**Hand-over note: visit to the regional education authority**

They equip technical colleges and will tender for a small tracked teaching robot with a gripping arm. Students program it to map a room, follow things and pick them up. Expect 1,500 a year. Bids score on price, on repair by a college technician, and on selling the bare vehicle first, with scanner, computer, camera and arm added later.

What they need:
- At most 280 mm wide, for 300 mm practice lanes.
- Stored on shelves 400 mm deep with 300 mm clear height. The arm may come off for this, but without tools.
- At most 4.5 kg, so that one student can carry it.
- 0.5 m/s; turns on the spot on carpet; climbs a 20° ramp; crosses 10 mm cable covers.
- Picks up 150 g at 180 mm from the arm's shoulder, and things up to 50 mm wide.
- The camera looks through a half circle while the robot stands still.
- Two hours on a 12 V pack at a mean 25 W. Charging without opening it; pack changed with a screwdriver.
- One switch stops every drive.
- No sharp edges. A hand leaning on any corner with 50 N must bend nothing. Dry classrooms only.

Their course software fixes three units:
- Computer board 100 x 80 mm, holes 86 x 58, 5 V.
- Scanner 97 x 70 x 55 mm, feet 56 and 40 apart in two rows 70 apart. It needs a free view ahead and to both sides with the arm folded.
- Depth camera 165 mm wide, 300 g, on a 62 x 41 mm foot with one M6 thread.

Making cost: at most €260 without those three units.

We have our own assembly hall and general machine shop. Regular suppliers do castings, plastics (moulded and printed), springs, pressings, extrusions, sheet work, gears, coatings, cable sets and circuit boards.

**Design reasoning**

## What the lanes, ramp and carpet ask

I plan for 3.5 kg, or 34 N; at 3.9 kg the weight's share below rises by 11%.

- **Ramp:** 34.3 x sin 20° = 11.7 N, or 5.9 N a track.
- **Turning on carpet:** with 160 mm of track on the floor and friction of 0.7, the scrub moment is 0.7 x 34.3 x 0.16 / 4 = 0.96 N m. Over 191 mm between tracks that is 5 N a track.
- **Leaning hand:** at worst one road wheel carries everything, 50 + 34 = 84 N.
- **Arm:** 150 g, plus the arm's own weight.
- **Shelf:** with its arm pointing forward the robot is well over 400 mm long, so the arm gets a toolless joint.

## Choices that shape the robot

| Question | Chosen | Rejected, and why |
|---|---|---|
| Hull | Folded 2 mm aluminium | Moulded tub: allowing €60,000 for the tool, €40 a robot in the first year, 15% of the cost aim |
| Road wheels | Fixed axles | Sprung arms: eight more pivots and springs, for obstacles of only 10 mm |
| Camera pan | Wide thin ball bearing, turned by a small servo | Camera on the servo's shaft: a 3 g bump gives 0.3 x 29.4 x 0.078 = 0.69 N m of tilt on a 4.8 mm spline |
| Arm joint | Dovetail shoe under a cam lever | Screws: need a tool |
| Jaws | Parallelogram fingers | Simple pivoted jaws, 75 long: at 50 mm open they stand 39° apart, and a round thing needs a friction of 0.35 merely to stay in |

## Tracks that stay on and can be tightened

Each side has a bought nylon track, 45 wide, of 83 links at 8.7 pitch. A 22-tooth sprocket moves it 191 mm a turn, so a 205 rpm gear motor gives 0.65 m/s. The ramp needs 5.9 x 0.0306 = 0.18 N m of the motor's rated 0.64 N m, which it bears for short spells only.

The sprocket is two identical moulded halves, back to back. One piece would trap the mould between its two toothed rims. A dog and notch let the halves close only with their teeth in line. The brass hub's bore stops on the shaft's tip, which puts the sprocket in line with the wheels.

Guide horns run between each wheel's two discs. The idler bolt slides 6 mm in its slots and takes up 12 mm of track. That is more than a link, so a worn track can lose one.

The wheel bearings sit outboard of the inner plate. An 18 mm foot on the axle sleeve spreads the load over a lobe of the plate. I estimate first yield at about 115 N a wheel, still to be tested. The lobes clear the floor by 12 mm.

## Stacking board, computer and scanner under 300 mm

The controller board stands 12 above the deck. The computer hangs 35 below the upper deck, leaving 24.8 between the two boards for plugs. With two boards of 1.6, the posts come to 75. The scanner's top is then 237 above the floor.

Its windows are centred at 226 and start at 221; the camera's top is at 208.5, and the folded arm stays below 190. When panned, the camera's end passes 2.5 above the upper deck.

## An arm that 0.49 N m has to hold

The upper arm is 83 long. Straight, the grip is 211 from the shoulder. The load there needs 0.15 x 9.81 x 0.211 = 0.31 N m, and the arm itself about 0.23, so 0.54 in all. The shoulder servo is rated at 0.49 and peaks at 1.47. At 180 it needs most with the upper arm level and the elbow bent: 0.26 for the load and an estimated 0.22 for the arm, 0.48 in all.

The elbow carries the load at 128: 0.19 N m, plus about 0.07 for the forearm. Both servos have horns on both sides, so a fork holds each axis at both ends.

The gripper servo turns one toothed crank, which turns its twin. Shut, the jaws press with 0.26 / (2 x 0.03) = 4.3 N; 150 g on rubber at 0.5 friction needs 1.5 N. A slip clutch at 0.49 N m protects the gears.

The buckle's cam rises at 6°, so load doesn't turn it back.

At full reach the load hangs 331 ahead of the front road wheels, or 0.49 N m. The robot's centre of mass must lie 0.49 / 34.3 = 14 mm behind them. The pack sits 97 behind and the motors 196; the full sum, with the arm stretched out, is still to be made.

## Pieces, and what 1,500 a year allows

| Pieces | Material | Process and what it asks |
|---|---|---|
| Deck, floor, side plates, lidar deck, battery case and hatch | 5052-H32 | Laser, and brake where bent; inside radius equals thickness |
| Arm forks, cradles, palm, cranks, links, fingers, turntable plates, buckle strip | 5052-H32 | Laser, some bent; pivot eyes reamed |
| Wheel discs, 20 a robot | 5052-H32 | Stamped: 30,000 a year pay for the tools; bearing seats reamed |
| Sleeves, plate spacers | 6061-T6 | Turned |
| Posts | 6063-T6 slotted profile | Sawn, ends tapped |
| Hubs, bushes, race standoffs | Brass C360 | Turned; hub also milled |
| Sprocket halves | PA6 | Moulded, with draft |
| Camera support and seat | ABS | Moulded; cross holes drilled, so the moulds need no side cores for them |
| Controller board | FR4 | Four layers |

Bought: motors, servos, tracks, bearings, pack, buckle, corner brackets, aerials, display, power switch and fasteners. Dry rooms allow open vents and no seals.

## Power and leads

The 3S2P pack gives 10 A. Two blocked motors take 8 A; above 8.9 A in all, the board turns the tracks down. Separate converters feed the large servos, the small ones and the computer. The power switch cuts every drive. It is a toggle on the deck, 15 from the rear edge; on the board, a hand would have to reach for it under the upper deck. A rear socket charges the pack through a fuse and diode, and is dead without a charger.

The arm's leads cross the shoulder on its axis and loop round the outside of the elbow, so no pose draws them taut. The camera's lead has a bight for its half turn.

## Building it, and opening it again

1. Floor, with rear wall and battery case.
2. Each side aside: motor, sprocket, road wheels. Then outer plate, idler and track.
3. Deck with power switch, turntable, posts, board and buckle, closed with four screws.
4. The kits: lidar deck with scanner and computer, camera, arm.
5. Pack from below, plugged in at its case's shelf, behind a hatch with four screws.

For storage, unplug the arm's three leads at its servos and open the lever.

## Check against the brief

| Target | Verdict |
|---|---|
| Width 280 | Met: 250.2 over screw heads |
| Shelf 400 x 300 | Met: 354 long without the arm, 237 high |
| 4.5 kg | To be weighed: planned at 3.5; a sum of the pieces nearer 3.9 would still pass |
| 0.5 m/s | Met: 0.65 at 12 V, 0.6 at the pack's nominal 11.1 V |
| Ramp, carpet turn | Torque suffices: 0.18 of 0.64 N m on the ramp. Grip to be tested: the ramp needs a friction of tan 20° = 0.36, and if bare nylon slips, the tracks need rubber pads |
| 10 mm covers | Met: 12 clear |
| 150 g at 180 | Not shown: 0.48 of 0.49 N m by estimate; to be tested with the arm weighed, leads included, and a stronger shoulder servo fitted if it needs more |
| 50 mm objects | Met: jaws open 59 |
| Half-circle view | Met: ±90° |
| Two hours at 25 W | Met by a new pack: 3 x 3.7 V x 5 Ah = 55.5 Wh, or 2.2 h, from 18650 cells of 2.5 Ah that still give 5 A each. A slightly cheaper pack of 4.4 Ah would hold 48.8 Wh and last only 1.95 h. Aged by over a tenth, ours falls short too: the authority must say if that counts; if so, larger cells |
| Charging, pack change | Met: rear socket; four hatch screws |
| One stop switch | Power to every drive: met by the planned circuit and the toggle at the deck's rear, open to a hand from above and behind. Open: whether an arm that then sinks passes as stopped |
| Edges | Met: long pieces brushed to a 0.3 break, short ones tumbled |
| 50 N on a corner | To be tested: 84 N on a wheel, or 88 at 3.9 kg, against an estimated 115; the decks' overhanging corners too |
| Fixed units, scanner's view | Met ahead and to the sides; the aerials' tips rise into the scan at the rear |
| Bare vehicle first | Met: all kits screw or clamp on |
| Repair by a technician | Open: mostly screwed, but changing a motor, servo and track must be tried with college tools |
| €260 | Not costed; suppliers' prices must be summed before the bid; folded hull, stamped discs and shared sprocket halves serve it |

Trade-offs I accept, but for the arm's sinking:
- Beyond about 185 mm, by estimate, the shoulder holds 150 g only briefly.
- The arm has no brakes and can sink when the switch is off. I must ask the authority whether that passes as stopped; if not, shoulder and elbow each need a brake or balancing spring.
- The controller must keep the gripper off deck and camera.
- The wheels are unsprung and the drives unsealed.

design.py (build123d, millimetres) builds the pieces and their assembly, and ends with product, the parts list, where each made piece names the folder of its shop programs. Its other words: bodies: what moves as one, the first standing still; joins: how the copies of a body hold; joints: a tree, each at 0 in the pose drawn; loops: pins that close a linkage; couples: gears, screws, belts and cables; rolls: how it runs on the floor; cables: drawn only; order: each copy with the way it comes from, and how far; show: about six seconds of the product at work; along: threaded on before the wire is fixed; yearly: how many are made in a year; spec: the ratings, loads, sizes and flows of such a product; drives: what moves each axis; tools: tool points with their payload. Part 1 of 3:

FILE: design.py
"""Tracked teaching robot: sheet aluminium hull, two track drives, camera turntable, lidar deck and a three-servo arm."""
import math
from collections import defaultdict
from functools import cache

from build123d import *

# The front is toward -y, the robot's left side toward +x; y = 0 is the tip of the fenders.
# Screws that go into metal without a lock nut are set with thread locker. The wheels' axles are tightened to 1.5 N m.
# The hull leaves the factory bare; lidar deck, computer, camera and arm are the kits that complete it

SIDES = (1, -1)  # left, right
T, THIN = 2, 1.5  # the two sheet thicknesses; each is bent with an inside radius of its own thickness
CLEAR = {2: 2.2, 2.5: 2.7, 3: 3.4, 4: 4.5, 5: 5.5, 6: 6.6}  # clearance holes
PITCH = {2: 0.4, 2.5: 0.45, 3: 0.5, 4: 0.7, 5: 0.8, 6: 1}
CLINCH_HOLE = 4.2  # for self-clinching nuts M3
EDGE_BREAK = 0.3  # deck and inner plates are too long to tumble, and their cut edges are brushed to this break
CONTACT_GRIP = 0.04  # by which a plug's sprung contacts are narrower than its pins

# Deck, with its skirts and the sloping front plate
DECK_W, DECK_L, DECK_Z = 250, 310, 99
SKIRT_END, SKIRT_DEEP, SKIRT_DEEP_Y, SKIRT_R = 17.5, 28.5, 168, 11
FENDER = [(100, 0), (69, 30), (67, 37)]
CREASE_Y, SLOPE = 42.5, 45
FRONT_W, FRONT_L, FRONT_CORNER = 128, 74, (14, 16)
FRONT_OVAL, FRONT_OVAL_W = [(42, 30.5), (35.5, 47)], 14  # across, down the slope
STRIP_HOLES, STRIP_D = (-29.3, -24, -2.7, 2.7, 24, 29.3), 15
FRONT_LOW_HOLE, BUCKLE_D = (43, 68.5), 46
VENT_X, VENT_YS, VENT_PITCH, VENT, VENTS = 101, (69, 238), 8.6, (32, 4.5), 5
HATCH_Y, HATCH = 238, (124, 48)
WIRE_SLOT_AT, WIRE_SLOT = (70, 281), (8, 18)
SPARE_HOLE = (72, 210)
DECK_SCREW_X, DECK_SCREW_YS = 58, (53, 299)

# Side plates
INNER_X, SPACER_L, SPACER_D, SPACER_EDGE = 64.5, 53.5, 7, 0.3
OUTER_X = INNER_X + T + SPACER_L
PLATE_LOW, NOSE_R, INNER_TOP, INNER_REAR = 34.5, 25, DECK_Z - 3 * T, 308
SIDE_VENT, SIDE_VENT_YS, SIDE_VENT_Z, SIDE_VENT_STEP = (24, 3), (41, 218), 75.5, 5.4
SPROCKET_ROOM, TAB_W, TAB_L = 32, 16, 11
LOBE_R, LOBE_ROOT = 11, 50  # the inner plates' lobes, which carry the road wheels
IDLER_TRAVEL = (-1.5, 4.5)  # its bolt is clamped in slots that take up 12 of track; at their front end, a link is taken out

# Running gear; places are (y, z)
TRACK_X, TRACK_W, TRACK_PITCH, TRACK_LINKS = 95.5, 45, 8.7, 83
KNUCKLE_R, GROUSER, SHOE_W, HORN_H, TRACK_PIN, PIN_PLAY = 2, 4, 34.4, 7.5, 1.5, 0.1
ROAD_D, IDLER_D, DISC_GAP, DISC_SCREW_R = 34, 46, 30, 8.5
ROAD_Z = GROUSER + KNUCKLE_R + ROAD_D / 2
ROAD_WHEELS = [(77.5 + 53.5 * k, ROAD_Z) for k in range(4)]
IDLER, SPROCKET = (13.5, PLATE_LOW + NOSE_R), (280.5, 60)
SPACERS = [(y - 17, z + 16.5) for y, z in ROAD_WHEELS] + [(228, 53)]
BEARING_BORE, BEARING_D, BEARING_B, BEARING_FLANGE, BEARING_FLANGE_D = 6, 10, 3, 0.6, 11.2  # MF106ZZ, pressed in up to its flange
BEARING_RINGS = (7.2, 8.8)  # the inner ring's outside and the outer ring's bore
BEARING_SEAT = BEARING_D - 0.012  # N7
WHEEL_FLOAT, SHIM = 0.4, (8, 4.1, 0.5)  # the axle clamps its sleeves and never the bearings, whose inner rings slide on the mid sleeve
WHEEL_HALF = DISC_GAP / 2 + T + BEARING_FLANGE + WHEEL_FLOAT / 2
SLEEVE_D, SLEEVE_BORE, SLEEVE_EDGE = 8, 4.2, 0.2  # the ends touch an inner ring only
SLEEVE_FOOT = (18, 4, 3.5)  # diameter, height and cone of the foot that spreads a wheel's moment over the plate
MID_SLEEVE_D, JOURNAL_D, JOURNAL_L = 6.5, BEARING_BORE - 0.03, 4
INNER_SLEEVE, MID_SLEEVE, OUTER_SLEEVE = TRACK_X - WHEEL_HALF - INNER_X - T, 2 * WHEEL_HALF, OUTER_X - TRACK_X - WHEEL_HALF
TEETH, SPOKES, SPOKE_T, RIM_BORE, RIM_Z, RIM_T = 22, 10, 1.8, 45, 17.5, 2.5
SPROCKET_R = TRACK_PITCH / 2 / math.sin(math.pi / TEETH)
BOSS_D, BOSS_Z, BARREL_D, RECESS_D, RECESS_Z = 24, 22.5, 17, 12.6, 12.5
DOG, DOG_Y, DOG_PLAY = (3, 2, 2), 6.6, 0.2  # a dog and a notch let the halves close only with their teeth in line
HUB_D, HUB_AF, HUB_ROUND, HUB_HEX, HUB_SET_Z, HUB_EDGES = 12, 10, 11, 24.8, 6, (0.5, 1.3)
HUB_BORE, TAP_L, TAP_RUN_ON = 6.02, 10, 2  # the bore is H7 on the motor's D-shaft; blind M4 holes are drilled past their thread
GEARBOX_D, GEARBOX_L, CAN_D, CAN_L, ENCODER_L = 37, 24, 33, 22.5, 10  # 520 gear motor
SHAFT_D, SHAFT_FLAT, SHAFT_L, SHAFT_OFF, MOTOR_BOSS = 6, 5.4, 21, 7, 12
HUB_X = TRACK_X - RECESS_Z - HUB_ROUND
HUB_BORE_L = INNER_X + SHAFT_L - HUB_X  # the bore's flat floor stops on the shaft's tip, with the sprocket in line with the wheels
MOTOR_HOLES = [(15.5 * math.cos(math.radians(a)) - SHAFT_OFF, 15.5 * math.sin(math.radians(a))) for a in (30, 150, 210, 330)]  # 37 mm gearbox: M3 on a 31 circle

# Floor, battery and rear wall
FLOOR_Z, FLOOR_YS, REAR_WALL_TOP = 35, (120, 303), 90
FLOOR_SCREWS = [(140, 48), (245, 48)]
BATTERY, BATTERY_Y = (68, 55, 37), 175
CASE_W, CASE_FOOT, CASE_SCREW, CASE_PLAY = 60, 12, (20, 38), 0.8
CASE_GUIDE, CASE_FLARE, CASE_FLARE_L = 24, 20, 10  # the end guides run down to the window, and open to its length
CASE_SHELF_W, CASE_FORK_W, CASE_FORK_Y = 30, 8, 22  # on the left, two narrow guides stand beside the shelf for the pack's socket
BATTERY_WINDOW, BATTERY_HATCH, HATCH_SCREW, BATTERY_PAD = (76, 57), (106, 66), (46, 28), (50, 30, 3)  # the pack drops out through the floor
BAY_X, BAY_W, T_PLUG_X = 52, 44, 44  # the window runs on beside the pack, so that fingers reach its plug
T_PLUG, T_SOCKET_DROP, T_SOCKET_FLANGE, T_SOCKET_SCREW_Y = (8, 13.5, 15), 6, (10, 29, 4), 11.5
T_BLADES = [(0, -3.3, 4, 1.5), (0, 3, 1.5, 4)]  # place and section; they stand as a T, so the plug goes in one way only
LIGHT_BAR, LIGHT_Z, LIGHT_SCREW_X, CHARGE_AT = (96, 10), 80, 43, (0, 52)

# Posts and lidar deck
POST, POST_H, POST_X, POST_Y, POST_TAP_L = 20, 75, 72, 173.5, 14
SLOT_W, SLOT_LIP, SLOT_ROOM, POST_CORE = 6.2, 1.6, 11, 8  # 20 x 20 profile, slot 6
POST_SCREW_HEAD = (10, 1.5)  # low, so that a taut track passes 3 under it
BRACKET, BRACKET_W, BRACKET_T, BRACKET_HOLE, SUNK_HEAD = 28, 20, 3, 17, 5.6
BRACKET_TAB, BRACKET_TABS = (5.8, 2, 1.5), (8, 26)
TOP_Z = DECK_Z + POST_H
TOP_W, TOP_YS, TOP_LIP, TOP_WINDOW, TOP_WINDOW_Y = 166, (159, 281), 16, (74, 54), 216
AERIAL_AT, AERIAL_KNEE, AERIAL_L, AERIAL_RISE, AERIAL_SPLAY = (40, 252), 27, 85, 16, 6.5
LIDAR_D, LIDAR_LEG, LIDAR_PLATE, LIDAR_HEAD = 70, 26, 4, 25  # RPLIDAR A1: 55 high
LIDAR_Y, LIDAR_SPACER = 212, (6, 3.2, 6)
LIDAR_FEET = [(s * x, y) for s in SIDES for x, y in ((28, -28), (20, 42))]  # RPLIDAR A1: 56 and 40 apart, 70 between the pairs
COMPUTER, COMPUTER_X, COMPUTER_Y, COMPUTER_DROP = (100, 80), -3, 218, 35
COMPUTER_HOLES = [(s * 43 - COMPUTER_X, y) for s in SIDES for y in (-36, 22)]  # Jetson Nano: 86 x 58, with the header outside them
HEADER_AT, HEADER, HEADER_PINS, RIBBON_PLUG = (-46, -7), (5, 50.8, 2.5), (3.2, 48.9, 6), (6.1, 55.5, 9)  # 2 x 20 at 2.54, and its IDC socket
DISPLAY_AT, DISPLAY_HOLES = (62, 269), [(x, y) for x in (-10, 10) for y in (-7, 7)]

# Controller board
BOARD, BOARD_R, BOARD_Y, BOARD_LIFT, PCB = (116, 115), 3, 222.5, 12, 1.6
BOARD_HOLES = [(s * x, y) for s in SIDES for x, y in ((33, -47), (42, 48))]
SWITCH_AT, SWITCH, SWITCH_BUSH, SWITCH_LEVER = (-20, 295), (8, 13, 10), 9, 10  # behind the board, where a hand finds it

# Camera turntable
PAN_Y, PAN_LEG = 96.5, 11
RACE_BORE, RACE_D, RACE_B = 55, 72, 9  # ball bearing 6811
RING_D, RING_BORE, RING_EAR, PAN_DISC_D, SMALL_AF = 73, 67, 3.2, 61, 3
RACE_SPACER_D, RACE_SPACER_BORE, RACE_NIP = 3.5, 2.1, 0.2  # round spacers centre the bearing's rings, and are shorter than they, so that the plates nip them
RACE_SPACER_L = RACE_B - RACE_NIP
RING_SCREW_R, PAN_SCREW_R = (RACE_D + RACE_SPACER_D) / 2 + 0.05, (RACE_BORE - RACE_SPACER_D) / 2 - 0.05
RACE_Z = DECK_Z + PAN_LEG + THIN
PAN_TOP = RACE_Z + RACE_B + THIN
PAN_WIRE_SLOT, PAN_WIRE_Y = (26, 9), 14.5
MICRO, MICRO_AXIS, MICRO_EARS, MICRO_EAR_T = (12.2, 22.8), 6.1, (-19.2, 8.6), 2.5  # 14 g servo
MICRO_Z, MICRO_SPLINE, MICRO_SPLINE_Z = DECK_Z - T - MICRO_EAR_T, 4.8, 13.8
MICRO_NOTCH, SPLINE_FLOAT = 2.4, 0.5  # the servo goes in last and is centred by the horn, which has no centre screw: it gives torque only
SUPPORT, SUPPORT_H, SUPPORT_WALL, SUPPORT_EAR, SUPPORT_PIVOT = (52, 24), 36, 2, (5.5, 16), 29
SUPPORT_RIB_X, SUPPORT_RIB = 17, (9, 16)
SUPPORT_HOLES = [(x, y) for x in (-10.5, 10.5) for y in (-5.5, 5.5)]
DRAFT, SEAT_SCREW_HOLE, SEAT_PILOT = 1, 2.4, 1.7  # the holes take 2.2 tapping screws
SUPPORT_FACE = SUPPORT[0] / 2 + (SUPPORT_PIVOT + 2.5) * math.tan(math.radians(DRAFT))  # where the seat's screws bear
SEAT, SEAT_T, SEAT_Y, LUG = (60, 48), 2.5, -2, (4.7, 10, 12)
SEAT_LIP, SEAT_REAR_LIP = (66, 3.3, 14), 7
CAMERA, CAMERA_FOOT, CAMERA_H = (165, 40, 30), (62, 41, 9), 48

# Arm. Each link has y along it, z toward its cradle's back, and x toward the robot's right.
STRIP, STRIP_X, STRIP_SCREWS = (66, 8), -2.7, (-29.3, -2.7, 24)
BUCKLE_XS, BUCKLE_YS, BUCKLE_H, BUCKLE_BED, LEVER_X, LEVER_SWING = (-32, 26.5), (19.2, 72), 16, 9, -34, 38
SHOE, SHOE_Y, SHOE_TOP = (38, 46), 45, 20
SHOE_TOE, SHOE_LAND, DOVETAIL, JAW_PLAY = 2, 1, 30, 0.4  # the cam wedges the shoe's dovetail under the fixed jaw and down on its bed
CAM_OFF, CAM_FLAT = 1.5, 10.8  # the cam rises at 6 degrees, so no load turns it back; open, its flat lets the shoe slide out from under the jaw
FORK_YS, FORK_SCREWS, SHOULDER_ON_SLOPE = (39, 63), [(-11, 51), (11, 51)], (74, 47)
UPPER_ARM, LEAN, DROOP = 83, 23.5, 20.5  # the upper arm leans back, the forearm points down
SERVO_W, SERVO_YS, SERVO_H, SERVO_SCREW_YS, SERVO_SCREW_Z = 26, (-11.5, 33), 23, (-9, 29.5), 7.3
SERVO_SOCKET_YS, SERVO_SEAM, SEAM = (21, 26.5), 6.5, 0.3
HORN_D, HORN_T, HORN_SPAN, HORN_CIRCLE, HORN_END_R = 19, 3, 38.5, 14, 10.5  # 25-tooth horns: four M2 on a 14 circle
CRADLE_END, CRADLE_SIDE, CRADLE_INSIDE = 38, 5.3, SERVO_W + 0.3
CRADLE_NUTS = [(x, z) for z in (4.5, -4.5) for x in (-6, 6)]
FORK_INSIDE, ARM_W, ARM_SLOT, ARM_SLOT_Y = HORN_SPAN + 0.1, 24, (24, 4.5), 58
PALM_Z, PALM_XS, PALM_NECK, GRIP_LIFT = -7, (-32, 26), 24, 10
GEAR_MODULE, GEAR_TEETH, BACKLASH, FIRST_TOOTH = 2, 13, 0.4, 52  # coarse enough for the laser
CRANK_X, CRANK_Y, CRANK, CRANK_ANGLE = GEAR_MODULE * GEAR_TEETH / 2, 63, 30, 17
LINK_OFF, FINGER_W, EYE_R = (-8, 18), 6, 4.2  # from a crank's pivot, and from its end
FINGER_TIP = (LINK_OFF[0] - EYE_R + FINGER_W / 2, 45)  # with the cranks straight, the two caps are squeezed by 0.8
CAP, CAP_L, CAP_STRETCH = (8.4, 6), 24, 0.4
PIVOT_HOLE, PIVOT_PLAY, PIVOT_FLOAT, PIVOT_WASHER = 4.5, 0.04, 0.2, (7, 3.2, 0.5)  # the eyes are reamed H7, and run greased between flange and washer, with float for the thickest sheet
BUSH_D, BUSH_L = PIVOT_HOLE - PIVOT_PLAY, T + PIVOT_FLOAT
BUSH_BORE, BUSH_FLANGE, BUSH_EDGE, LINK_LIFT, CRANK_DROP = 3.2, 7, 0.1, 0.5, 3
GRIP_SERVO, GRIP_SERVO_OFF, GRIP_SEAMS = (40, 20, 41), 10, (5, 27)
GRIP_NOSE = 7.3  # from the gripper servo's ears to the face that its output leaves
GRIP_EARS = [(GRIP_SERVO_OFF + x, y) for x in (-24, 24) for y in (-5, 5)]  # standard servo: 48 x 10

UP = (Align.CENTER, Align.CENTER, Align.MIN)
DOWN = (Align.CENTER, Align.CENTER, Align.MAX)
FROM_BEND = (Align.CENTER, Align.MIN)
CUT = Mode.SUBTRACT


def polar(r, degrees):
    return r * math.cos(math.radians(degrees)), r * math.sin(math.radians(degrees))


def both(*points):
    """The points, and their mirror images in x."""
    return [(s * x, y) for s in SIDES for x, y in points]


def tangent(point, centre, r, side):
    """Where a line from the point touches the circle."""
    away = Vector(*point) - Vector(*centre)
    x, y = polar(r, math.degrees(math.atan2(away.Y, away.X) + side * math.acos(r / away.length)))
    return centre[0] + x, centre[1] + y


def drill(d, *points):
    """Holes in the sketch that is being drawn."""
    with Locations(*points):
        Circle(d / 2, mode=CUT)


def bend(sheet, at, way, width, angle, t=T):
    """A bend that starts at a point of a sheet and leaves that way, and the plane of its flange, whose y runs on from the bend."""
    start = Plane(sheet.from_local_coords(at), x_dir=sheet.x_dir * way[1] - sheet.y_dir * way[0], z_dir=sheet.z_dir)
    axis = Axis(start.from_local_coords((0, 0, 2 * t if angle > 0 else -t)), start.x_dir * math.copysign(1, angle))
    section = Face(Wire.make_polygon([start.from_local_coords((x, 0, z)) for x, z in ((-width / 2, 0), (width / 2, 0), (width / 2, t), (-width / 2, t))]))
    flange = Plane(axis.position + (start.origin - axis.position).rotate(Axis((0, 0, 0), axis.direction), abs(angle)), start.x_dir, start.z_dir.rotate(Axis((0, 0, 0), axis.direction), abs(angle)))
    return Solid.revolve(section, abs(angle), axis), flange


def handled_edges(sheet):
    """A bent sheet's cut edges that a hand meets, on both its sides: the outline, and every opening but the round holes."""
    cut = [face for face in sheet.faces() if any(abs(edge.length - T) < 1e-6 for edge in face.edges())]
    rims = {edge for face in cut for edge in face.edges()}
    return [edge for face in sheet.faces() if face not in cut for edge in face.edges() if edge in rims and not edge.is_closed]


# ---------------------------------------------------------------- hull

def deck_sheet():
    edge, setback = DECK_W / 2 - 2 * T, 2 * T * math.tan(math.radians(SLOPE / 2))
    half = [(FRONT_W / 2, CREASE_Y + setback), (FRONT_W / 2, CREASE_Y + 2 * T), (FENDER[-1][0], CREASE_Y + 2 * T), *FENDER[::-1], (edge, 0), (edge, DECK_L)]
    with BuildPart() as deck:
        with BuildSketch():
            Polygon(*half, *[(-x, y) for x, y in half[::-1]], align=None)
            with Locations(*both(*[(VENT_X, y) for y in VENT_YS])), GridLocations(0, VENT_PITCH, 1, VENTS):
                SlotOverall(*VENT, mode=CUT)
            with Locations((0, HATCH_Y)):
                RectangleRounded(*HATCH, 3, mode=CUT)
            with Locations(*both(WIRE_SLOT_AT)):
                RectangleRounded(*WIRE_SLOT, 1, mode=CUT)
            with Locations((0, PAN_Y + MICRO_AXIS - MICRO[1] / 2)):  # window for the pan servo
                RectangleRounded(MICRO[0] + 0.6, MICRO[1] + 0.5, 0.5, mode=CUT)
            with Locations((0, PAN_Y + sum(MICRO_EARS) / 2)):  # its screws stand in notches
                SlotCenterToCenter(MICRO_EARS[1] - MICRO_EARS[0], MICRO_NOTCH, 90, mode=CUT)
            with Locations((0, PAN_Y)), PolarLocations(RING_SCREW_R, 4, 45):
                Circle(CLEAR[2] / 2, mode=CUT)
            drill(CLEAR[3], *both(*[(DECK_SCREW_X, y) for y in DECK_SCREW_YS]), *[(x, BOARD_Y + y) for x, y in BOARD_HOLES])
            drill(CLEAR[4], *both(SPARE_HOLE))
            drill(CLEAR[6], *both((POST_X, POST_Y)), SWITCH_AT)
        extrude(amount=T)
        for s in SIDES:
            round_part, skirt = bend(Plane.XY, (s * edge, DECK_L / 2), (s, 0), DECK_L, -90)
            add(round_part)
            with BuildSketch(skirt) as outline:
                Polygon(*[(s * (DECK_L / 2 - y), depth - 2 * T) for y, depth in ((0, 2 * T), (0, SKIRT_END), (SKIRT_DEEP_Y, SKIRT_DEEP), (DECK_L, SKIRT_END), (DECK_L, 2 * T))][::-s], align=None)
                fillet(outline.vertices().group_by(Axis.Y)[1], SKIRT_R)
            extrude(amount=T, dir=skirt.z_dir)
        round_part, front = bend(Plane.XY, (0, CREASE_Y + setback), (0, -1), FRONT_W, -SLOPE)
        add(round_part)
        with BuildSketch(front) as outline:
            Rectangle(FRONT_W, FRONT_L - setback, align=FROM_BEND)
            with Locations((0, -setback)):
                for s in SIDES:
                    Polygon(*[(s * FRONT_W / 2, FRONT_L - FRONT_CORNER[1]), (s * FRONT_W / 2, FRONT_L), (s * (FRONT_W / 2 - FRONT_CORNER[0]), FRONT_L)][::s], align=None, mode=CUT)
                fillet([v for group in outline.vertices().group_by(Axis.Y)[1:] for v in group], 4)
                for s in SIDES:
                    top, low = [Vector(s * x, d) for x, d in FRONT_OVAL]
                    with Locations((top + low) / 2):
                        SlotCenterToCenter((low - top).length, FRONT_OVAL_W, math.degrees(math.atan2((low - top).Y, (low - top).X)), mode=CUT)
                drill(CLEAR[2.5], *[(x, STRIP_D) for x in STRIP_HOLES])
                drill(CLEAR[3], *both(FRONT_LOW_HOLE))
                drill(CLEAR[6], (0, BUCKLE_D))
        extrude(amount=T)
    return deck.part


@cache
def make_deck():
    sheet = deck_sheet()
    with BuildPart() as deck:
        add(sheet)
        chamfer(handled_edges(deck.part), EDGE_BREAK)
    return deck.part


def side_plate_openings():
    """The vents, holes and slot that the inner and the outer plates share."""
    for y, lean in zip(SIDE_VENT_YS, SIDES):
        with Locations(*[(y + lean * k * SIDE_VENT_STEP, SIDE_VENT_Z - k * SIDE_VENT_STEP) for k in range(VENTS)]):
            SlotOverall(*SIDE_VENT, mode=CUT)
    drill(CLEAR[4], *SPACERS)
    with Locations((IDLER[0] + sum(IDLER_TRAVEL) / 2, IDLER[1])):
        SlotCenterToCenter(IDLER_TRAVEL[1] - IDLER_TRAVEL[0], SLEEVE_BORE, mode=CUT)


@cache
def make_outer_plate():
    with BuildPart() as plate:
        with BuildSketch() as outline:
            with Locations(IDLER):
                Circle(NOSE_R)
                Rectangle(SPROCKET[0] - IDLER[0], 2 * NOSE_R, align=(Align.MIN, Align.CENTER))
            drill(2 * SPROCKET_ROOM, SPROCKET)
            fillet(outline.vertices().sort_by(Axis.X)[-2:], 2.5)
            side_plate_openings()
        extrude(amount=T)
    return plate.part


def inner_plate_sheet():
    shoulder = (CREASE_Y - T, INNER_TOP)
    with BuildPart() as plate:
        with BuildSketch() as outline:
            Polygon(IDLER, (IDLER[0], PLATE_LOW), (INNER_REAR, PLATE_LOW), (INNER_REAR, INNER_TOP), shoulder, tangent(shoulder, IDLER, NOSE_R, 1), align=None)
            fillet(outline.vertices().group_by(Axis.X)[-1].sort_by(Axis.Y)[0], 10)
            with Locations(IDLER):
                Circle(NOSE_R)
            for axle in ROAD_WHEELS:  # nothing is sprung: each axle stands in a lobe of the plate
                roots = [(axle[0] + s * LOBE_ROOT / 2, PLATE_LOW) for s in SIDES]
                Polygon(*roots, tangent(roots[1], axle, LOBE_R, 1), axle, tangent(roots[0], axle, LOBE_R, -1), align=None)
                with Locations(axle):
                    Circle(LOBE_R)
            side_plate_openings()
            drill(SLEEVE_BORE, *ROAD_WHEELS)
            drill(MOTOR_BOSS + 0.3, SPROCKET)
            drill(CLEAR[3], *FLOOR_SCREWS, *[(SPROCKET[0] + y, SPROCKET[1] + z) for y, z in MOTOR_HOLES])
        extrude(amount=T)
        for y in DECK_SCREW_YS:  # tabs under the deck
            round_part, tab = bend(Plane.XY, (y, INNER_TOP), (0, 1), TAB_W, -90)
            add(round_part)
            with BuildSketch(tab) as outline:
                Rectangle(TAB_W, TAB_L, align=FROM_BEND)
                fillet(outline.vertices().group_by(Axis.Y)[-1], 2)
                drill(CLINCH_HOLE, (0, INNER_X - T - DECK_SCREW_X))
            extrude(amount=T)
    return plate.part


@cache
def make_left_inner_plate():
    sheet = inner_plate_sheet()
    with BuildPart() as plate:
        add(sheet)
        chamfer([edge for edge in handled_edges(plate.part) if edge.center().Y < INNER_TOP + EDGE_BREAK], EDGE_BREAK)  # but for the tabs, which the deck covers
    return plate.part


@cache
def make_right_inner_plate():
    with BuildPart() as plate:
        add(mirror(make_left_inner_plate(), Plane.XY, mode=Mode.PRIVATE))
    return plate.part


def round_battery(x, y):
    """Four places on the floor, round the pack's middle."""
    return both(*[(x, BATTERY_Y + s * y) for s in SIDES])


@cache
def make_floor():
    half, foot = INNER_X - 2 * T, FLOOR_Z + 2 * T
    with BuildPart() as floor:
        with BuildSketch() as outline:
            with Locations((0, FLOOR_YS[0])):
                Rectangle(2 * half, FLOOR_YS[1] - FLOOR_YS[0], align=FROM_BEND)
            fillet(outline.vertices().group_by(Axis.Y)[0], 5)
            drill(CLINCH_HOLE, *round_battery(*CASE_SCREW), *round_battery(*HATCH_SCREW))
            with Locations((0, BATTERY_Y)):
                RectangleRounded(*BATTERY_WINDOW, 2, mode=CUT)
                RectangleRounded(BAY_X, BAY_W, 5, align=(Align.MIN, Align.CENTER), mode=CUT)
        extrude(amount=T)
        for s in SIDES:
            for y, z in FLOOR_SCREWS:
                round_part, tab = bend(Plane.XY, (s * half, y), (s, 0), TAB_W, 90)
                add(round_part)
                with BuildSketch(tab) as outline:
                    Rectangle(TAB_W, z - foot + 6, align=FROM_BEND)
                    fillet(outline.vertices().group_by(Axis.Y)[-1], 2)
                    drill(CLINCH_HOLE, (0, z - foot))
                extrude(amount=T)
        round_part, wall = bend(Plane.XY, (0, FLOOR_YS[1]), (0, 1), 2 * half, 90)
        add(round_part)
        with BuildSketch(wall) as outline:
            Rectangle(2 * half, REAR_WALL_TOP - foot, align=FROM_BEND)
            fillet(outline.vertices().group_by(Axis.Y)[-1], 3)
            drill(CLINCH_HOLE, *both((LIGHT_SCREW_X, LIGHT_Z - foot)))
            drill(8.2, (CHARGE_AT[0], CHARGE_AT[1] - foot))
            drill(8, (0, LIGHT_Z - foot))  # the light bar's socket
        extrude(amount=T)
    return floor.part


@cache
def make_battery_case():
    long, wide = BATTERY[0] / 2 + CASE_PLAY - THIN, BATTERY[1] / 2 + CASE_PLAY - THIN
    drop = BATTERY[2] - 3 * THIN
    with BuildPart() as case:
        with BuildSketch() as outline:
            Rectangle(2 * long, 2 * wide)
            Rectangle(BAY_X, CASE_SHELF_W, align=(Align.MIN, Align.CENTER))
            fillet(outline.vertices().group_by(Axis.X)[-1], 3)
            with GridLocations(12, 0, 4, 1):
                SlotOverall(30, 5, 90, mode=CUT)
            with Locations((T_PLUG_X, 0)):
                RectangleRounded(T_PLUG[0] + 1, T_PLUG[1] + 1, 0.5, mode=CUT)
            drill(CLEAR[2.5], *[(T_PLUG_X, s * T_SOCKET_SCREW_Y) for s in SIDES])
        extrude(amount=THIN)
        for s in SIDES:
            round_part, wall = bend(Plane.XY, (0, s * wide), (0, s), CASE_W, -90, THIN)
            add(round_part)
            with BuildSketch(wall):
                Rectangle(CASE_W, drop, align=FROM_BEND)
            extrude(amount=THIN)
            round_part, foot = bend(wall, (0, drop), (0, 1), CASE_W, 90, THIN)
            add(round_part)
            with BuildSketch(foot) as outline:
                Rectangle(CASE_W, CASE_FOOT, align=FROM_BEND)
                fillet(outline.vertices().group_by(Axis.Y)[-1], 3)
                drill(CLEAR[3], *both((CASE_SCREW[0], CASE_SCREW[1] - wide - 3 * THIN)))
            extrude(amount=THIN)
        for s, y, width in ((-1, 0, CASE_SHELF_W), (1, CASE_FORK_Y, CASE_FORK_W), (1, -CASE_FORK_Y, CASE_FORK_W)):
            round_part, guide = bend(Plane.XY, (s * long, y), (s, 0), width, -90, THIN)
            add(round_part)
            with BuildSketch(guide):
                Rectangle(width, CASE_GUIDE, align=FROM_BEND)
            extrude(amount=THIN)
            round_part, flare = bend(guide, (0, CASE_GUIDE), (0, 1), width, CASE_FLARE, THIN)
            add(round_part)
            with BuildSketch(flare) as outline:
                Rectangle(width, CASE_FLARE_L, align=FROM_BEND)
                fillet(outline.vertices().group_by(Axis.Y)[-1], 2)
            extrude(amount=THIN)
    return case.part


@cache
def make_battery_hatch():
    with BuildPart() as hatch:
        with BuildSketch():
            RectangleRounded(*BATTERY_HATCH, 6)
            drill(CLEAR[3], *both(*[(HATCH_SCREW[0], s * HATCH_SCREW[1]) for s in SIDES]))
        extrude(amount=T)
    return hatch.part


@cache
def make_battery_pad():  # drawn at its free height; the pack squeezes it by a third
    with BuildPart() as pad:
        Box(*BATTERY_PAD, align=UP)
    return pad.part


@cache
def make_battery_socket():  # z = 0 is the shelf's top
    with BuildPart() as socket:
        with BuildSketch():
            RectangleRounded(*T_SOCKET_FLANGE[:2], 3)
            drill(2.5, *[(0, s * T_SOCKET_SCREW_Y) for s in SIDES])
        extrude(amount=T_SOCKET_FLANGE[2])
        Box(*T_PLUG[:2], T_SOCKET_DROP, align=DOWN)
        for x, y, *section in T_BLADES:  # blades below, solder tags above
            with Locations((x, y, T_SOCKET_FLANGE[2] + 3)):
                Box(*section, T_SOCKET_FLANGE[2] + 3 + T_SOCKET_DROP + 8, align=DOWN)
    return socket.part


@cache
def make_battery_plug():  # on the pack's own lead
    with BuildPart() as plug:
        Box(*T_PLUG, align=DOWN)
        with Locations(*both((T_PLUG[0] / 2, 0))), Locations(*[(0, 0, -z) for z in (5, 8, 11)]):  # grip
            Box(1, T_PLUG[1], 1.5, mode=CUT)
        for x, y, *section in T_BLADES:
            with Locations((x, y)):
                Box(*[size - CONTACT_GRIP for size in section], 9, align=DOWN, mode=CUT)
    return plug.part


# ---------------------------------------------------------------- running gear

def wheel_disc(d):
    with BuildPart() as disc:
        with BuildSketch():
            Circle(d / 2)
            Circle(BEARING_SEAT / 2, mode=CUT)
            with PolarLocations(DISC_SCREW_R, 3):
                Circle(CLEAR[2.5] / 2, mode=CUT)
        extrude(amount=T)
    return disc.part


@cache
def make_road_disc():
    return wheel_disc(ROAD_D)


@cache
def make_idler_disc():
    return wheel_disc(IDLER_D)


def tube(d, bore, length, edge=0.0):
    with BuildPart() as part:
        Cylinder(d / 2, length, align=UP)
        if edge:
            chamfer(part.edges().filter_by(GeomType.CIRCLE), edge)
        Cylinder(bore / 2, length, align=UP, mode=CUT)
    return part.part


@cache
def make_inner_sleeve():
    d, high, cone = SLEEVE_FOOT
    with BuildPart() as sleeve:
        Cylinder(d / 2, high, align=UP)
        with Locations((0, 0, high)):
            Cone(d / 2, SLEEVE_D / 2, cone, align=UP)
        Cylinder(SLEEVE_D / 2, INNER_SLEEVE, align=UP)
        chamfer(sleeve.edges().group_by(Axis.Z)[-1], SLEEVE_EDGE)
        Cylinder(SLEEVE_BORE / 2, INNER_SLEEVE, align=UP, mode=CUT)
    return sleeve.part


@cache
def make_mid_sleeve():
    with BuildPart() as sleeve:
        Cylinder(JOURNAL_D / 2, MID_SLEEVE, align=UP)
        chamfer(sleeve.edges().filter_by(GeomType.CIRCLE), SLEEVE_EDGE)
        with Locations((0, 0, JOURNAL_L)):
            Cylinder(MID_SLEEVE_D / 2, MID_SLEEVE - 2 * JOURNAL_L, align=UP)
        Cylinder(SLEEVE_BORE / 2, MID_SLEEVE, align=UP, mode=CUT)
    return sleeve.part


@cache
def make_outer_sleeve():
    return tube(SLEEVE_D, SLEEVE_BORE, OUTER_SLEEVE, SLEEVE_EDGE)


def tapped_hole(m, depth):
    """A blind tapped hole down from z = 0, with the drill's run-on and point."""
    core = (m - PITCH[m]) / 2
    with BuildPart(mode=Mode.PRIVATE) as hole:
        with BuildSketch(Plane.XZ):
            Polygon((0, 0), (0, -depth - TAP_RUN_ON - 0.6 * core), (core, -depth - TAP_RUN_ON), (core, -depth), (m / 2, -depth), (m / 2, 0), align=None)
        revolve(axis=Axis.Z)
    return hole.part


@cache
def make_plate_spacer():
    hole = tapped_hole(4, TAP_L)
    with BuildPart() as spacer:
        Cylinder(SPACER_D / 2, SPACER_L, align=UP)
        chamfer(spacer.edges().filter_by(GeomType.CIRCLE), SPACER_EDGE)
        with Locations(Pos(0, 0, SPACER_L), Rot(180, 0, 0)):
            add(hole, mode=CUT)
    return spacer.part


@cache
def make_sprocket_half():
    """Two of these, back to back, make a sprocket; z = 0 is the middle of the track."""
    face, seat = RIM_Z + RIM_T, KNUCKLE_R + 0.15
    with BuildPart() as spoke:
        with BuildSketch(Plane.XY.offset(face)):
            Rectangle(RIM_BORE / 2 + 1, SPOKE_T, align=(Align.MIN, Align.CENTER))
        extrude(amount=-face, taper=DRAFT)
        extrude(spoke.faces().sort_by(Axis.Z)[-1], BOSS_Z - face)
        with BuildSketch(Plane.XZ):
            Polygon((RECESS_D / 2 + 1, 2), (RIM_BORE / 2 + 0.5, RIM_Z), (RIM_BORE / 2 + 0.5, face), (BOSS_D / 2 - 0.5, BOSS_Z), (RECESS_D / 2 + 1, BOSS_Z), align=None)
        extrude(amount=SPOKE_T, both=True, mode=Mode.INTERSECT)
    with BuildPart() as half:
        with BuildSketch(Plane.XY.offset(RIM_Z)):
            Circle(SPROCKET_R + 1.6)
            Circle(RIM_BORE / 2, mode=CUT)
            with PolarLocations(SPROCKET_R, TEETH, 90):  # each gap is a seat for a knuckle, with flanks that open outward
                Circle(seat, mode=CUT)
                x, y = polar(seat, 120)
                Polygon((x, -y), (x + 4, -y - 2.3), (x + 4, y + 2.3), (x, y), align=None, mode=CUT)
        extrude(amount=RIM_T)
        with BuildSketch(Plane.XY.offset(face)):  # bead round the rim
            Circle(RIM_BORE / 2 + 3.2)
            Circle(RIM_BORE / 2 + 1.8, mode=CUT)
        extrude(amount=0.6)
        with Locations((0, 0, face)):
            Cylinder(BOSS_D / 2, BOSS_Z - face, align=UP)
        Cone(BARREL_D / 2 - face * math.tan(math.radians(DRAFT)), BARREL_D / 2, face, align=UP)
        with PolarLocations(0, SPOKES):
            add(spoke.part)
        with Locations((0, 0, RECESS_Z)):
            Cone(RECESS_D / 2, RECESS_D / 2 + 0.2, BOSS_Z - RECESS_Z, align=UP, mode=CUT)
        with BuildSketch(Plane.XY.offset(RECESS_Z)):
            RegularPolygon(HUB_AF / 2 + 0.03, 6, major_radius=False)
        extrude(amount=-RECESS_Z, taper=-DRAFT / 2, mode=CUT)
        with BuildSketch():
            with Locations((0, DOG_Y)):
                Rectangle(*DOG[:2])
        extrude(amount=-DOG[2], taper=DRAFT)
        with BuildSketch():
            with Locations((0, -DOG_Y)):
                Rectangle(DOG[0] + DOG_PLAY, 2 * DOG[1])
        extrude(amount=DOG[2] + DOG_PLAY, taper=DRAFT, mode=CUT)
    return half.part


@cache
def make_hub():
    hole = tapped_hole(4, TAP_L)
    with BuildPart() as hub:
        Cylinder(HUB_D / 2, HUB_ROUND + HUB_HEX, align=UP)
        chamfer(hub.edges().group_by(Axis.Z)[0], HUB_EDGES[0])
        chamfer(hub.edges().group_by(Axis.Z)[-1], HUB_EDGES[1])
        with BuildSketch(Plane.XY.offset(HUB_ROUND)):
            Circle(HUB_D)
            RegularPolygon(HUB_AF / 2, 6, major_radius=False, mode=CUT)
        extrude(amount=HUB_HEX, mode=CUT)
        Cylinder(HUB_BORE / 2, HUB_BORE_L, align=UP, mode=CUT)
        with Locations((0, 0, HUB_ROUND + HUB_HEX)):
            add(hole, mode=CUT)
        with Locations(Location((0, 0, HUB_SET_Z), (0, 90, 0))):
            Cylinder(1.5, HUB_D, align=UP, mode=CUT)
    return hub.part


def track_pins():
    """Where the track's pins lie: from the top of the sprocket round the wheels, and back along a top run that sags by the slack."""
    wheels = [(SPROCKET, SPROCKET_R), (ROAD_WHEELS[-1], ROAD_D / 2 + KNUCKLE_R), (ROAD_WHEELS[0], ROAD_D / 2 + KNUCKLE_R), (IDLER, IDLER_D / 2 + KNUCKLE_R)]
    leaves = [(math.degrees(math.atan2(b[1] - a[1], b[0] - a[0]) + math.acos((r - q) / math.dist(a, b))) - 90) % 360 - 270 for (a, r), (b, q) in zip(wheels, wheels[1:])]
    angles = [90, *leaves, -270]
    wrap = [complex(*c) + complex(*polar(r, a + (b - a) * k / 60)) for (c, r), a, b in zip(wheels, angles, angles[1:]) for k in range(61)]

    def laid(sag):
        path = wrap + [wrap[-1] + (wrap[0] - wrap[-1]) * k / 100 - 4j * sag * k / 100 * (1 - k / 100) for k in range(1, 110)]
        pins = [path[0]]
        for a, b in zip(path, path[1:]):
            while abs(b - pins[-1]) >= TRACK_PITCH and len(pins) <= TRACK_LINKS:
                way = (b - a) / abs(b - a)
                off = (pins[-1] - a) / way
                pins.append(a + way * (off.real + math.sqrt(TRACK_PITCH**2 - off.imag**2)))
        return pins

    tight, slack = 0, 20
    for _ in range(30):
        sag = (tight + slack) / 2
        tight, slack = (sag, slack) if laid(sag)[-1].real > wrap[0].real else (tight, sag)
    return [(p.real, p.imag) for p in laid(sag)[:TRACK_LINKS]]


@cache
def make_track():
    """A bought loop of moulded links on steel pins. A link has x across it, y toward the next pin and z toward the ground."""
    # The links hinge on their pins and run round the wheels; here the loop is one rigid piece
    own = [(s * a, s * b) for s in SIDES for a, b in ((2.7, 8.3), (14.2, TRACK_W / 2))]
    next_ones = [(-2.5, 2.5), (8.5, 14), (-14, -8.5)]
    gap = KNUCKLE_R + 0.2
    with BuildPart() as link:
        with Locations((0, TRACK_PITCH / 2, 0.1)):
            Box(SHOE_W, TRACK_PITCH - 2 * gap, 2.2)
        for y, inward, knuckles in ((0, 1, own), (TRACK_PITCH, -1, next_ones)):
            for a, b in knuckles:
                with Locations(((a + b) / 2, y)):
                    Cylinder(KNUCKLE_R, abs(b - a), rotation=(0, 90, 0))
                    if y == 0:
                        Box(abs(b - a), 2, GROUSER, align=UP)
                b = max(-SHOE_W / 2, min(b, SHOE_W / 2))
                with Locations(((a + b) / 2, y + inward * gap / 2, 0.1)):
                    Box(abs(b - a), gap, 2.2)
        with Locations((0, 0, gap)):  # grouser
            Box(TRACK_W, 2, GROUSER - gap, align=UP)
        fillet(link.edges().filter_by(Axis.X).group_by(Axis.Z)[-1], 0.7)
        with BuildSketch(Plane.XY.offset(1.2)):  # tread
            for s in SIDES:
                with Locations(*[(x + s * 2.6, TRACK_PITCH / 2) for x in (-11.2, 0, 11.2)]):
                    Rectangle(1.3, 4, rotation=s * 22)
        extrude(amount=1.8)
        with BuildSketch(*[Plane.YZ.offset(s * (DISC_GAP / 2 - 1.4)) for s in SIDES]):  # guide horns, between the wheels' discs
            Polygon((gap, -1), (TRACK_PITCH / 2 - 0.8, -HORN_H), (TRACK_PITCH / 2 + 0.8, -HORN_H), (TRACK_PITCH - gap, -1), align=None)
        extrude(amount=1, both=True)
        with Locations((0, PIN_PLAY / 2), (0, TRACK_PITCH - PIN_PLAY / 2)):  # the pitch is that of the track pulled tight
            Cylinder((TRACK_PIN + PIN_PLAY) / 2, TRACK_W, rotation=(0, 90, 0), mode=CUT)
    with BuildPart() as pin:
        Cylinder(TRACK_PIN / 2, TRACK_W - 1, rotation=(0, 90, 0))
    pins = track_pins()
    spots = [Pos(0, *a) * Rot(math.degrees(math.atan2(b[1] - a[1], b[0] - a[0])), 0, 0) for a, b in zip(pins, pins[1:] + pins[:1])]
    return Part(Compound([Solid(solid.wrapped.Moved(spot.wrapped)) for solid in (link.part.solid(), pin.part.solid()) for spot in spots]).wrapped)


@cache
def make_gear_motor():
    tail = -GEARBOX_L - CAN_L
    with BuildPart() as motor:
        with Locations((-SHAFT_OFF, 0)):
            Cylinder(GEARBOX_D / 2, GEARBOX_L, align=DOWN)
            Cylinder(CAN_D / 2, -tail, align=DOWN)
            fillet(motor.edges().group_by(Axis.Z)[0], 1.5)
            with Locations((0, 0, tail)):
                Cylinder(5, 2, align=DOWN)
            with Locations((0, 0, tail - 2)):  # Hall encoder: board, magnet and six-pin socket
                Cylinder(CAN_D / 2 - 1, PCB, align=DOWN)
                Cylinder(7, ENCODER_L - 4, align=DOWN)
                with Locations((-11.5, 0)):
                    Box(6, 14, ENCODER_L - 2, align=DOWN)
                with Locations((-12.5, 0, -2.6)):
                    Box(4, 12.4, 4, align=DOWN, mode=CUT)
        Cylinder(MOTOR_BOSS / 2, 6, align=UP)
        Cylinder(SHAFT_D / 2 + 0.03, 12, mode=CUT)
        with Locations(*MOTOR_HOLES):
            Cylinder(1.5, 4, align=DOWN, mode=CUT)
    return motor.part


@cache
def make_motor_shaft():
    with BuildPart() as shaft:
        with Locations((0, 0, SHAFT_L)):
            Cylinder(SHAFT_D / 2, SHAFT_L + 5.9, align=DOWN)
        chamfer(shaft.edges().group_by(Axis.Z)[-1], 0.5)
        with Locations((SHAFT_FLAT, 0, SHAFT_L)):
            Box(SHAFT_D, SHAFT_D, 12, align=DOWN, mode=CUT)
    return shaft.part


@cache
def make_wheel_bearing_outer():
    with BuildPart() as ring:
        Cylinder(BEARING_D / 2, BEARING_B - BEARING_FLANGE, align=DOWN)
        chamfer(ring.edges().group_by(Axis.Z)[0], 0.15)
        Cylinder(BEARING_FLANGE_D / 2, BEARING_FLANGE, align=UP)
        Cylinder(BEARING_RINGS[0] / 2 + 0.05, 2 * BEARING_B, mode=CUT)
        with Locations((0, 0, BEARING_FLANGE), (0, 0, BEARING_FLANGE - BEARING_B)):  # the shields lie below the faces
            Cylinder(BEARING_RINGS[1] / 2, 0.6, mode=CUT)
    return ring.part


@cache
def make_wheel_bearing_inner():
    return tube(BEARING_RINGS[0], BEARING_BORE, BEARING_B)


# ---------------------------------------------------------------- posts, lidar deck, board

def post_section():
    lip, core, room = POST / 2 - SLOT_LIP, POST_CORE / 2, SLOT_ROOM / 2
    slot = [(POST / 2, SLOT_W / 2), (lip, SLOT_W / 2), (lip, room), (room + 1.1, room), (core, core - 1.1)]
    with BuildSketch() as section:
        RectangleRounded(POST, POST, 1.5)
        with PolarLocations(0, 4):
            Polygon(*slot, *[(x, -y) for x, y in slot[::-1]], align=None, mode=CUT)
        Circle((6 - PITCH[6]) / 2, mode=CUT)
    return section.sketch


@cache
def make_post():
    section = post_section()
    with BuildPart() as post:
        extrude(section, POST_H)
        with Locations((0, 0, 0), (0, 0, POST_H - POST_TAP_L)):
            Cylinder(3, POST_TAP_L, align=UP, mode=CUT)
    return post.part


@cache
def make_corner_bracket():
    with BuildPart() as bracket:
        with BuildSketch(Plane.YZ):
            Polygon((0, 0), (0, -BRACKET), (BRACKET_T, -BRACKET), (BRACKET, -BRACKET_T), (BRACKET, 0), align=None)
        extrude(amount=BRACKET_W / 2, both=True)
        with Locations((0, BRACKET_T, -BRACKET_T)):
            Box(BRACKET_W - 4, BRACKET, BRACKET, align=(Align.CENTER, Align.MIN, Align.MAX), mode=CUT)
        with Locations((0, BRACKET_HOLE)):
            Cylinder(CLEAR[4] / 2, BRACKET_T, align=DOWN, mode=CUT)
        with Locations(Location((0, 0, -BRACKET_HOLE), (90, 0, 0))):
            Cylinder(CLEAR[5] / 2, BRACKET_T, align=DOWN, mode=CUT)
        for d in BRACKET_TABS:  # tabs that locate it in the lidar deck and in the post's slot
            with Locations((0, d), Location((0, 0, -d), (90, 0, 0))):
                Box(*BRACKET_TAB, align=UP)
    return bracket.part


@cache
def make_lidar_deck():
    front, bracket_y = TOP_YS[0] + 2 * T, POST_Y + POST / 2 + BRACKET_HOLE
    with BuildPart() as deck:
        with BuildSketch() as outline:
            with Locations((0, front)):
                Rectangle(TOP_W, TOP_YS[1] - front, align=FROM_BEND)
            fillet(outline.vertices().group_by(Axis.Y)[-1], 8)
            with Locations((0, TOP_WINDOW_Y)):
                RectangleRounded(*TOP_WINDOW, 3, mode=CUT)
            drill(CLEAR[6], *both((POST_X, POST_Y), AERIAL_AT))
            drill(CLEAR[3], *both((POST_X, bracket_y)))
            with Locations(*both(*[(POST_X, POST_Y + POST / 2 + d) for d in BRACKET_TABS])):
                RectangleRounded(BRACKET_TAB[0] + 1, BRACKET_TAB[1] + 1, 0.5, mode=CUT)
            drill(CLEAR[2.5], *[(x, LIDAR_Y + y) for x, y in LIDAR_FEET], *[(COMPUTER_X + x, COMPUTER_Y + y) for x, y in COMPUTER_HOLES])
            drill(CLEAR[2], *[(DISPLAY_AT[0] + x, DISPLAY_AT[1] + y) for x, y in DISPLAY_HOLES])
        extrude(amount=T)
        with Locations(*[(s * POST_X, bracket_y, T) for s in SIDES]):  # the brackets' screws lie flush
            Cone(0, SUNK_HEAD / 2, SUNK_HEAD / 2, align=DOWN, mode=CUT)
        round_part, lip = bend(Plane.XY, (0, front), (0, -1), TOP_W, -90)
        add(round_part)
        with BuildSketch(lip) as outline:
            Rectangle(TOP_W, TOP_LIP - 2 * T, align=FROM_BEND)
            fillet(outline.vertices().group_by(Axis.Y)[-1], 2)
        extrude(amount=T)
    return deck.part


@cache
def make_controller_board():
    with BuildPart() as board:
        with BuildSketch():
            RectangleRounded(*BOARD, BOARD_R)
            drill(3.2, *BOARD_HOLES)
        extrude(amount=PCB)
    return board.part


@cache
def make_computer():
    with BuildPart() as computer:
        with BuildSketch():
            RectangleRounded(*COMPUTER, 3)
            drill(CLEAR[2.5], *COMPUTER_HOLES)
        extrude(amount=-PCB)
        with Locations((0, -14)):
            Box(70, 45, 7, align=UP)  # the module in its socket
            Box(59, 39, 24, align=UP)
            with Locations((0, 0, 10)), GridLocations(4.2, 0, 13, 1):
                Box(2.8, 39, 14, align=UP, mode=CUT)  # fins
        for x in (-32, -14, 4, 22):  # network and USB sockets
            with Locations((x, COMPUTER[1] / 2 - 7)):
                Box(15, 17, 15, align=UP)
                with Locations((0, 4.5, 4), (0, 4.5, 11)):
                    Box(12.5, 8, 5, mode=CUT)
        with Locations((37, COMPUTER[1] / 2 - 5)):  # 5 V socket
            Box(9, 12, 11, align=UP)
            with Locations((0, 3, 6)):
                Cylinder(3, 8, rotation=(90, 0, 0), mode=CUT)
        with Locations(HEADER_AT):  # 40-pin header; its pins are drawn as one block
            Box(*HEADER, align=UP)
            with Locations((0, 0, HEADER[2])):
                Box(*HEADER_PINS, align=UP)
    return computer.part


@cache
def make_ribbon_plug():
    with BuildPart() as plug:
        Box(*RIBBON_PLUG, align=UP)
        Box(HEADER_PINS[0] - CONTACT_GRIP, *HEADER_PINS[1:], align=UP, mode=CUT)
    return plug.part


@cache
def make_display():
    with BuildPart() as display:
        with BuildSketch():
            RectangleRounded(25, 19, 2)
            drill(2, *DISPLAY_HOLES)
        extrude(amount=-4)
        with Locations((0, 9.5, -4)):
            Box(30, 3, 11, align=DOWN)
            with Locations((0, 1.5, -5.5)):
                Box(24, 0.8, 7, mode=CUT)
    return display.part

@cache
def make_lidar():
    motor_y = 46
    with BuildPart() as lidar:
        with BuildSketch(Plane.XY.offset(LIDAR_LEG)) as plate:
            Polygon((-32, -32), (32, -32), (35, 4), (24, 48), (10, 62), (-10, 62), (-24, 48), (-35, 4), align=None)
            fillet(plate.vertices(), 4)
            Circle(LIDAR_D / 2)
        extrude(amount=LIDAR_PLATE)
        with Locations(*LIDAR_FEET):
            Cylinder(3, LIDAR_LEG, align=UP)
            Cylinder(1.25, 8, align=UP, mode=CUT)
        with Locations((0, 0, LIDAR_LEG)):
            Cylinder(24, 12, align=DOWN)  # bearing and rotary transformer
        with Locations((0, 4, LIDAR_LEG - 12)):
            Box(46, 58, 10, align=DOWN)  # electronics
        with Locations((0, motor_y, LIDAR_LEG)):
            Cylinder(15, 18, align=DOWN)  # belt motor
            with Locations((0, 0, LIDAR_PLATE)):
                Cylinder(8, 4, align=UP)
        with BuildSketch(Plane.XY.offset(LIDAR_LEG + LIDAR_PLATE + 1)):  # belt
            for grow, mode in ((1.2, Mode.ADD), (0, CUT)):
                head, pulley = LIDAR_D / 2 - 1.4 + grow, 7.9 + grow
                lean = math.degrees(math.asin((head - pulley) / motor_y))
                (x, y), (u, v) = polar(head, lean), polar(pulley, lean)
                Circle(head, mode=mode)
                Polygon((x, y), (u, motor_y + v), (-u, motor_y + v), (-x, y), align=None, mode=mode)
                with Locations((0, motor_y)):
                    Circle(pulley, mode=mode)
        extrude(amount=1.4)
        with Locations((0, 0, LIDAR_LEG + LIDAR_PLATE)):
            Cylinder(10.05, 8, align=DOWN, mode=CUT)
    return lidar.part


def case_screw_head(d):
    """The head of a screw that holds a bought unit's case together."""
    with BuildPart(mode=Mode.PRIVATE) as head:
        Cylinder(d / 2, 0.35 * d, align=UP)
        fillet(head.edges().group_by(Axis.Z)[-1], 0.2 * d)
        with Locations((0, 0, 0.35 * d)), PolarLocations(0, 2, 0, 180):
            Box(0.52 * d, 0.13 * d, 0.2 * d, align=DOWN, mode=CUT)
    return head.part


@cache
def make_lidar_head():
    with BuildPart() as head:
        with Locations((0, 0, 0.5)):
            Cylinder(LIDAR_D / 2 - 1.5, 4, align=UP)  # belt pulley
        with Locations((0, 0, 3)):
            Cylinder(LIDAR_D / 2, LIDAR_HEAD - 3, align=UP)
        fillet(head.edges().group_by(Axis.Z)[-1], 1.5)
        Cylinder(10, 15.8)
        with Locations((0, 0, LIDAR_HEAD)):
            Cylinder(15, 0.4, align=DOWN, mode=CUT)
            with PolarLocations(28, 3, 50):  # the cover's screws
                Cylinder(2.5, 3, align=DOWN, mode=CUT)
                with Locations((0, 0, -3)):
                    add(case_screw_head(3.8))
        for angle, wide in ((-105, 11), (-42, 20)):  # laser and receiver windows
            with BuildSketch(Plane((*polar(LIDAR_D / 2, angle), 14), (*polar(1, angle + 90), 0), (*polar(1, angle), 0))):
                SlotOverall(wide, 10)
            extrude(amount=-8, mode=CUT)
    return head.part


@cache
def make_lidar_spacer():
    return tube(*LIDAR_SPACER)


@cache
def make_aerial():
    with BuildPart() as aerial:
        Cylinder(4.8, AERIAL_KNEE, align=UP)
        chamfer(aerial.edges().group_by(Axis.Z)[0], 0.5)
        Cylinder(3, 8, align=DOWN)
        with Locations(Location((0, 0, AERIAL_KNEE), (AERIAL_RISE - 90, 0, 0))):
            Cylinder(5.2, 10, rotation=(0, 90, 0))
            Cone(4.4, 3.6, AERIAL_L, align=UP)
        fillet(aerial.edges().filter_by(GeomType.CIRCLE).sort_by(Axis.Y)[-1], 3)
    return aerial.part


@cache
def make_battery():
    with BuildPart() as pack:
        Box(*BATTERY, align=UP)
        fillet(pack.edges().filter_by(Axis.X), 8)
        fillet(pack.faces().filter_by(Axis.X).edges(), 2)
    return pack.part


@cache
def make_light_bar():
    with BuildPart() as bar:
        with BuildSketch():
            RectangleRounded(*LIGHT_BAR, 2)
            drill(3.2, *both((LIGHT_SCREW_X, 0)))
        extrude(amount=PCB)
        with GridLocations(8, 0, 10, 1):
            Box(5, 5, 2 * PCB, align=UP)
        Box(6, 4, 6, align=DOWN)
    return bar.part


@cache
def make_charge_socket():
    with BuildPart() as socket:
        Cylinder(5.5, 2, align=UP)
        Cylinder(4, 12, align=DOWN)
        with Locations((0, 0, 2)):
            Cylinder(2.1, 10, align=DOWN, mode=CUT)  # for the 4.0 x 1.7 plug
        with Locations((0, 0, -0.5)):
            Cylinder(0.8, 8, align=DOWN)  # the pin ends 2.5 inside the flange
    return socket.part


@cache
def make_power_switch():
    """z = 0 is the deck's underside. The lever is drawn upright, between on and off."""
    with BuildPart() as switch:
        Box(*SWITCH, align=DOWN)
        with GridLocations(0, 4.7, 1, 3):
            Box(2, 0.8, SWITCH[2] + 4, align=DOWN)  # solder tags
        Cylinder(3, SWITCH_BUSH, align=UP)
        with Locations((0, 0, SWITCH_BUSH)):
            Cone(1.2, 1.6, SWITCH_LEVER, align=UP)
        fillet(switch.edges().group_by(Axis.Z)[-1], 1)
    return switch.part


# ---------------------------------------------------------------- camera turntable

@cache
def make_clamp_ring():
    with BuildPart() as ring:
        with BuildSketch() as outline:
            Circle(RING_D / 2)
            with PolarLocations(RING_SCREW_R, 4, 45):
                Circle(RING_EAR)
            Circle(RING_BORE / 2, mode=CUT)
            with PolarLocations(RING_SCREW_R, 4, 45):
                Circle(CLEAR[2] / 2, mode=CUT)
        extrude(amount=THIN)
    return ring.part


def pan_disc_outline():
    Circle(PAN_DISC_D / 2)
    with PolarLocations(PAN_SCREW_R, 4, 45):
        Circle(CLEAR[2] / 2, mode=CUT)
    with Locations((0, PAN_WIRE_Y + 1)):
        SlotOverall(*PAN_WIRE_SLOT, mode=CUT)


@cache
def make_lower_disc():
    with BuildPart() as disc:
        with BuildSketch():
            pan_disc_outline()
            Circle(3, mode=CUT)
            with PolarLocations(HORN_CIRCLE / 2, 4, 45):
                Circle(CLEAR[2] / 2, mode=CUT)
        extrude(amount=THIN)
    return disc.part


@cache
def make_upper_disc():
    with BuildPart() as disc:
        with BuildSketch():
            pan_disc_outline()
            drill(CLINCH_HOLE, *SUPPORT_HOLES)
        extrude(amount=THIN)
    return disc.part


@cache
def make_race_outer():
    with BuildPart() as ring:
        Cylinder(RACE_D / 2, RACE_B, align=UP)
        chamfer(ring.edges().filter_by(GeomType.CIRCLE), 0.3)
        Cylinder(PAN_DISC_D / 2 - 0.45, RACE_B, align=UP, mode=CUT)
        with Locations((0, 0, 0), (0, 0, RACE_B)):  # the shields lie below the faces
            Cylinder(RING_BORE / 2, 1.2, mode=CUT)
    return ring.part


@cache
def make_race_inner():
    return tube(PAN_DISC_D - 1, RACE_BORE, RACE_B, 0.3)


@cache
def make_race_standoff():
    return tube(RACE_SPACER_D, RACE_SPACER_BORE, RACE_SPACER_L, SLEEVE_EDGE)


@cache
def make_pan_servo():
    middle = MICRO_AXIS - MICRO[1] / 2
    with BuildPart() as case:
        with BuildSketch(Plane.XY.offset(-15.9)):
            with Locations((0, middle)):
                RectangleRounded(*MICRO, 0.8)
        extrude(amount=22.7)
        with BuildSketch():
            with Locations((0, middle)):
                RectangleRounded(MICRO[0], 32.3, 1)
            drill(CLEAR[2], *[(0, y) for y in MICRO_EARS])
        extrude(amount=MICRO_EAR_T)
        Cylinder(5.8, MICRO_SPLINE_Z - 3, align=UP)
        with Locations((0, -6.6)):
            Cylinder(2.8, MICRO_SPLINE_Z - 3, align=UP)
        with Locations((0, 0, 6)):
            Cylinder(MICRO_SPLINE / 2 + 0.03, 6, align=UP, mode=CUT)
    return case.part


@cache
def make_pan_spline():
    with BuildPart() as spline:
        with Locations((0, 0, MICRO_SPLINE_Z)):
            Cylinder(MICRO_SPLINE / 2, MICRO_SPLINE_Z - 6.1, align=DOWN)
            Cylinder(1, 5, align=DOWN, mode=CUT)
    return spline.part


@cache
def make_pan_horn():
    seat = RACE_Z - THIN - MICRO_Z - MICRO_SPLINE_Z
    with BuildPart() as horn:
        Cylinder(HORN_D / 2, HORN_T, align=DOWN)
        Cylinder(4, seat + 2.5, align=DOWN)
        with Locations((0, 0, SPLINE_FLOAT - seat)):
            Cylinder(MICRO_SPLINE / 2, 3 + SPLINE_FLOAT, align=DOWN, mode=CUT)  # 21-tooth spline
        Cylinder(CLEAR[2] / 2, 5, align=DOWN, mode=CUT)
        with PolarLocations(HORN_CIRCLE / 2, 4, 45):
            Cylinder(1, HORN_T, align=DOWN, mode=CUT)
    return horn.part


def support_outline(inset, z):
    """The camera support's section at a height, with its draft."""
    grow = z * math.tan(math.radians(DRAFT)) - inset
    with BuildSketch(Plane.XY.offset(z), mode=Mode.PRIVATE) as section:
        Rectangle(SUPPORT[0] + 2 * grow, SUPPORT[1] + 2 * grow)
        fillet(section.vertices().group_by(Axis.Y)[-1], 7 + grow)
        fillet(section.vertices().group_by(Axis.Y)[0], 2.5 + grow)
    return section.sketch


def support_room():
    sections = [support_outline(SUPPORT_WALL, z) for z in (SUPPORT_WALL, SUPPORT_H)]
    with BuildPart() as room:
        loft(sections)
        fillet(room.edges().group_by(Axis.Z)[0], 0.5)
    return room.part


def support_moulding():
    outside, room = [support_outline(0, z) for z in (0, SUPPORT_H)], support_room()
    with BuildPart() as support:
        loft(outside)
        for z, reach, thick in ((SUPPORT_H - SUPPORT_EAR[1], 0, 2), (SUPPORT_H, SUPPORT_EAR[0], 2.5)):  # ears under the seat
            with BuildSketch(Plane.XY.offset(z)):
                with Locations((0, 1.5 - SUPPORT[1] / 2)):
                    Rectangle(SUPPORT[0] + 2 * reach - 3, thick)
        loft()
        for x in (SUPPORT_RIB_X, -SUPPORT_RIB_X):  # ribs under the seat's rear edge
            for z, reach, thick in ((SUPPORT_H - SUPPORT_RIB[1], 0, 1.4), (SUPPORT_H, SUPPORT_RIB[0], 2)):
                with BuildSketch(Plane.XY.offset(z)):
                    with Locations((x, SUPPORT[1] / 2 - 1)):
                        Rectangle(thick, reach + 1, align=FROM_BEND)
            loft()
        add(room, mode=CUT)
        with Locations(*SUPPORT_HOLES):
            Cylinder(CLEAR[3] / 2, SUPPORT_WALL, align=UP, mode=CUT)
    return support.part


@cache
def make_camera_support():
    moulding = support_moulding()
    with BuildPart() as support:
        add(moulding)
        with Locations((0, 0, SUPPORT_PIVOT)):
            Cylinder(SEAT_SCREW_HOLE / 2, 2 * SUPPORT[0], rotation=(0, 90, 0), mode=CUT)
    return support.part
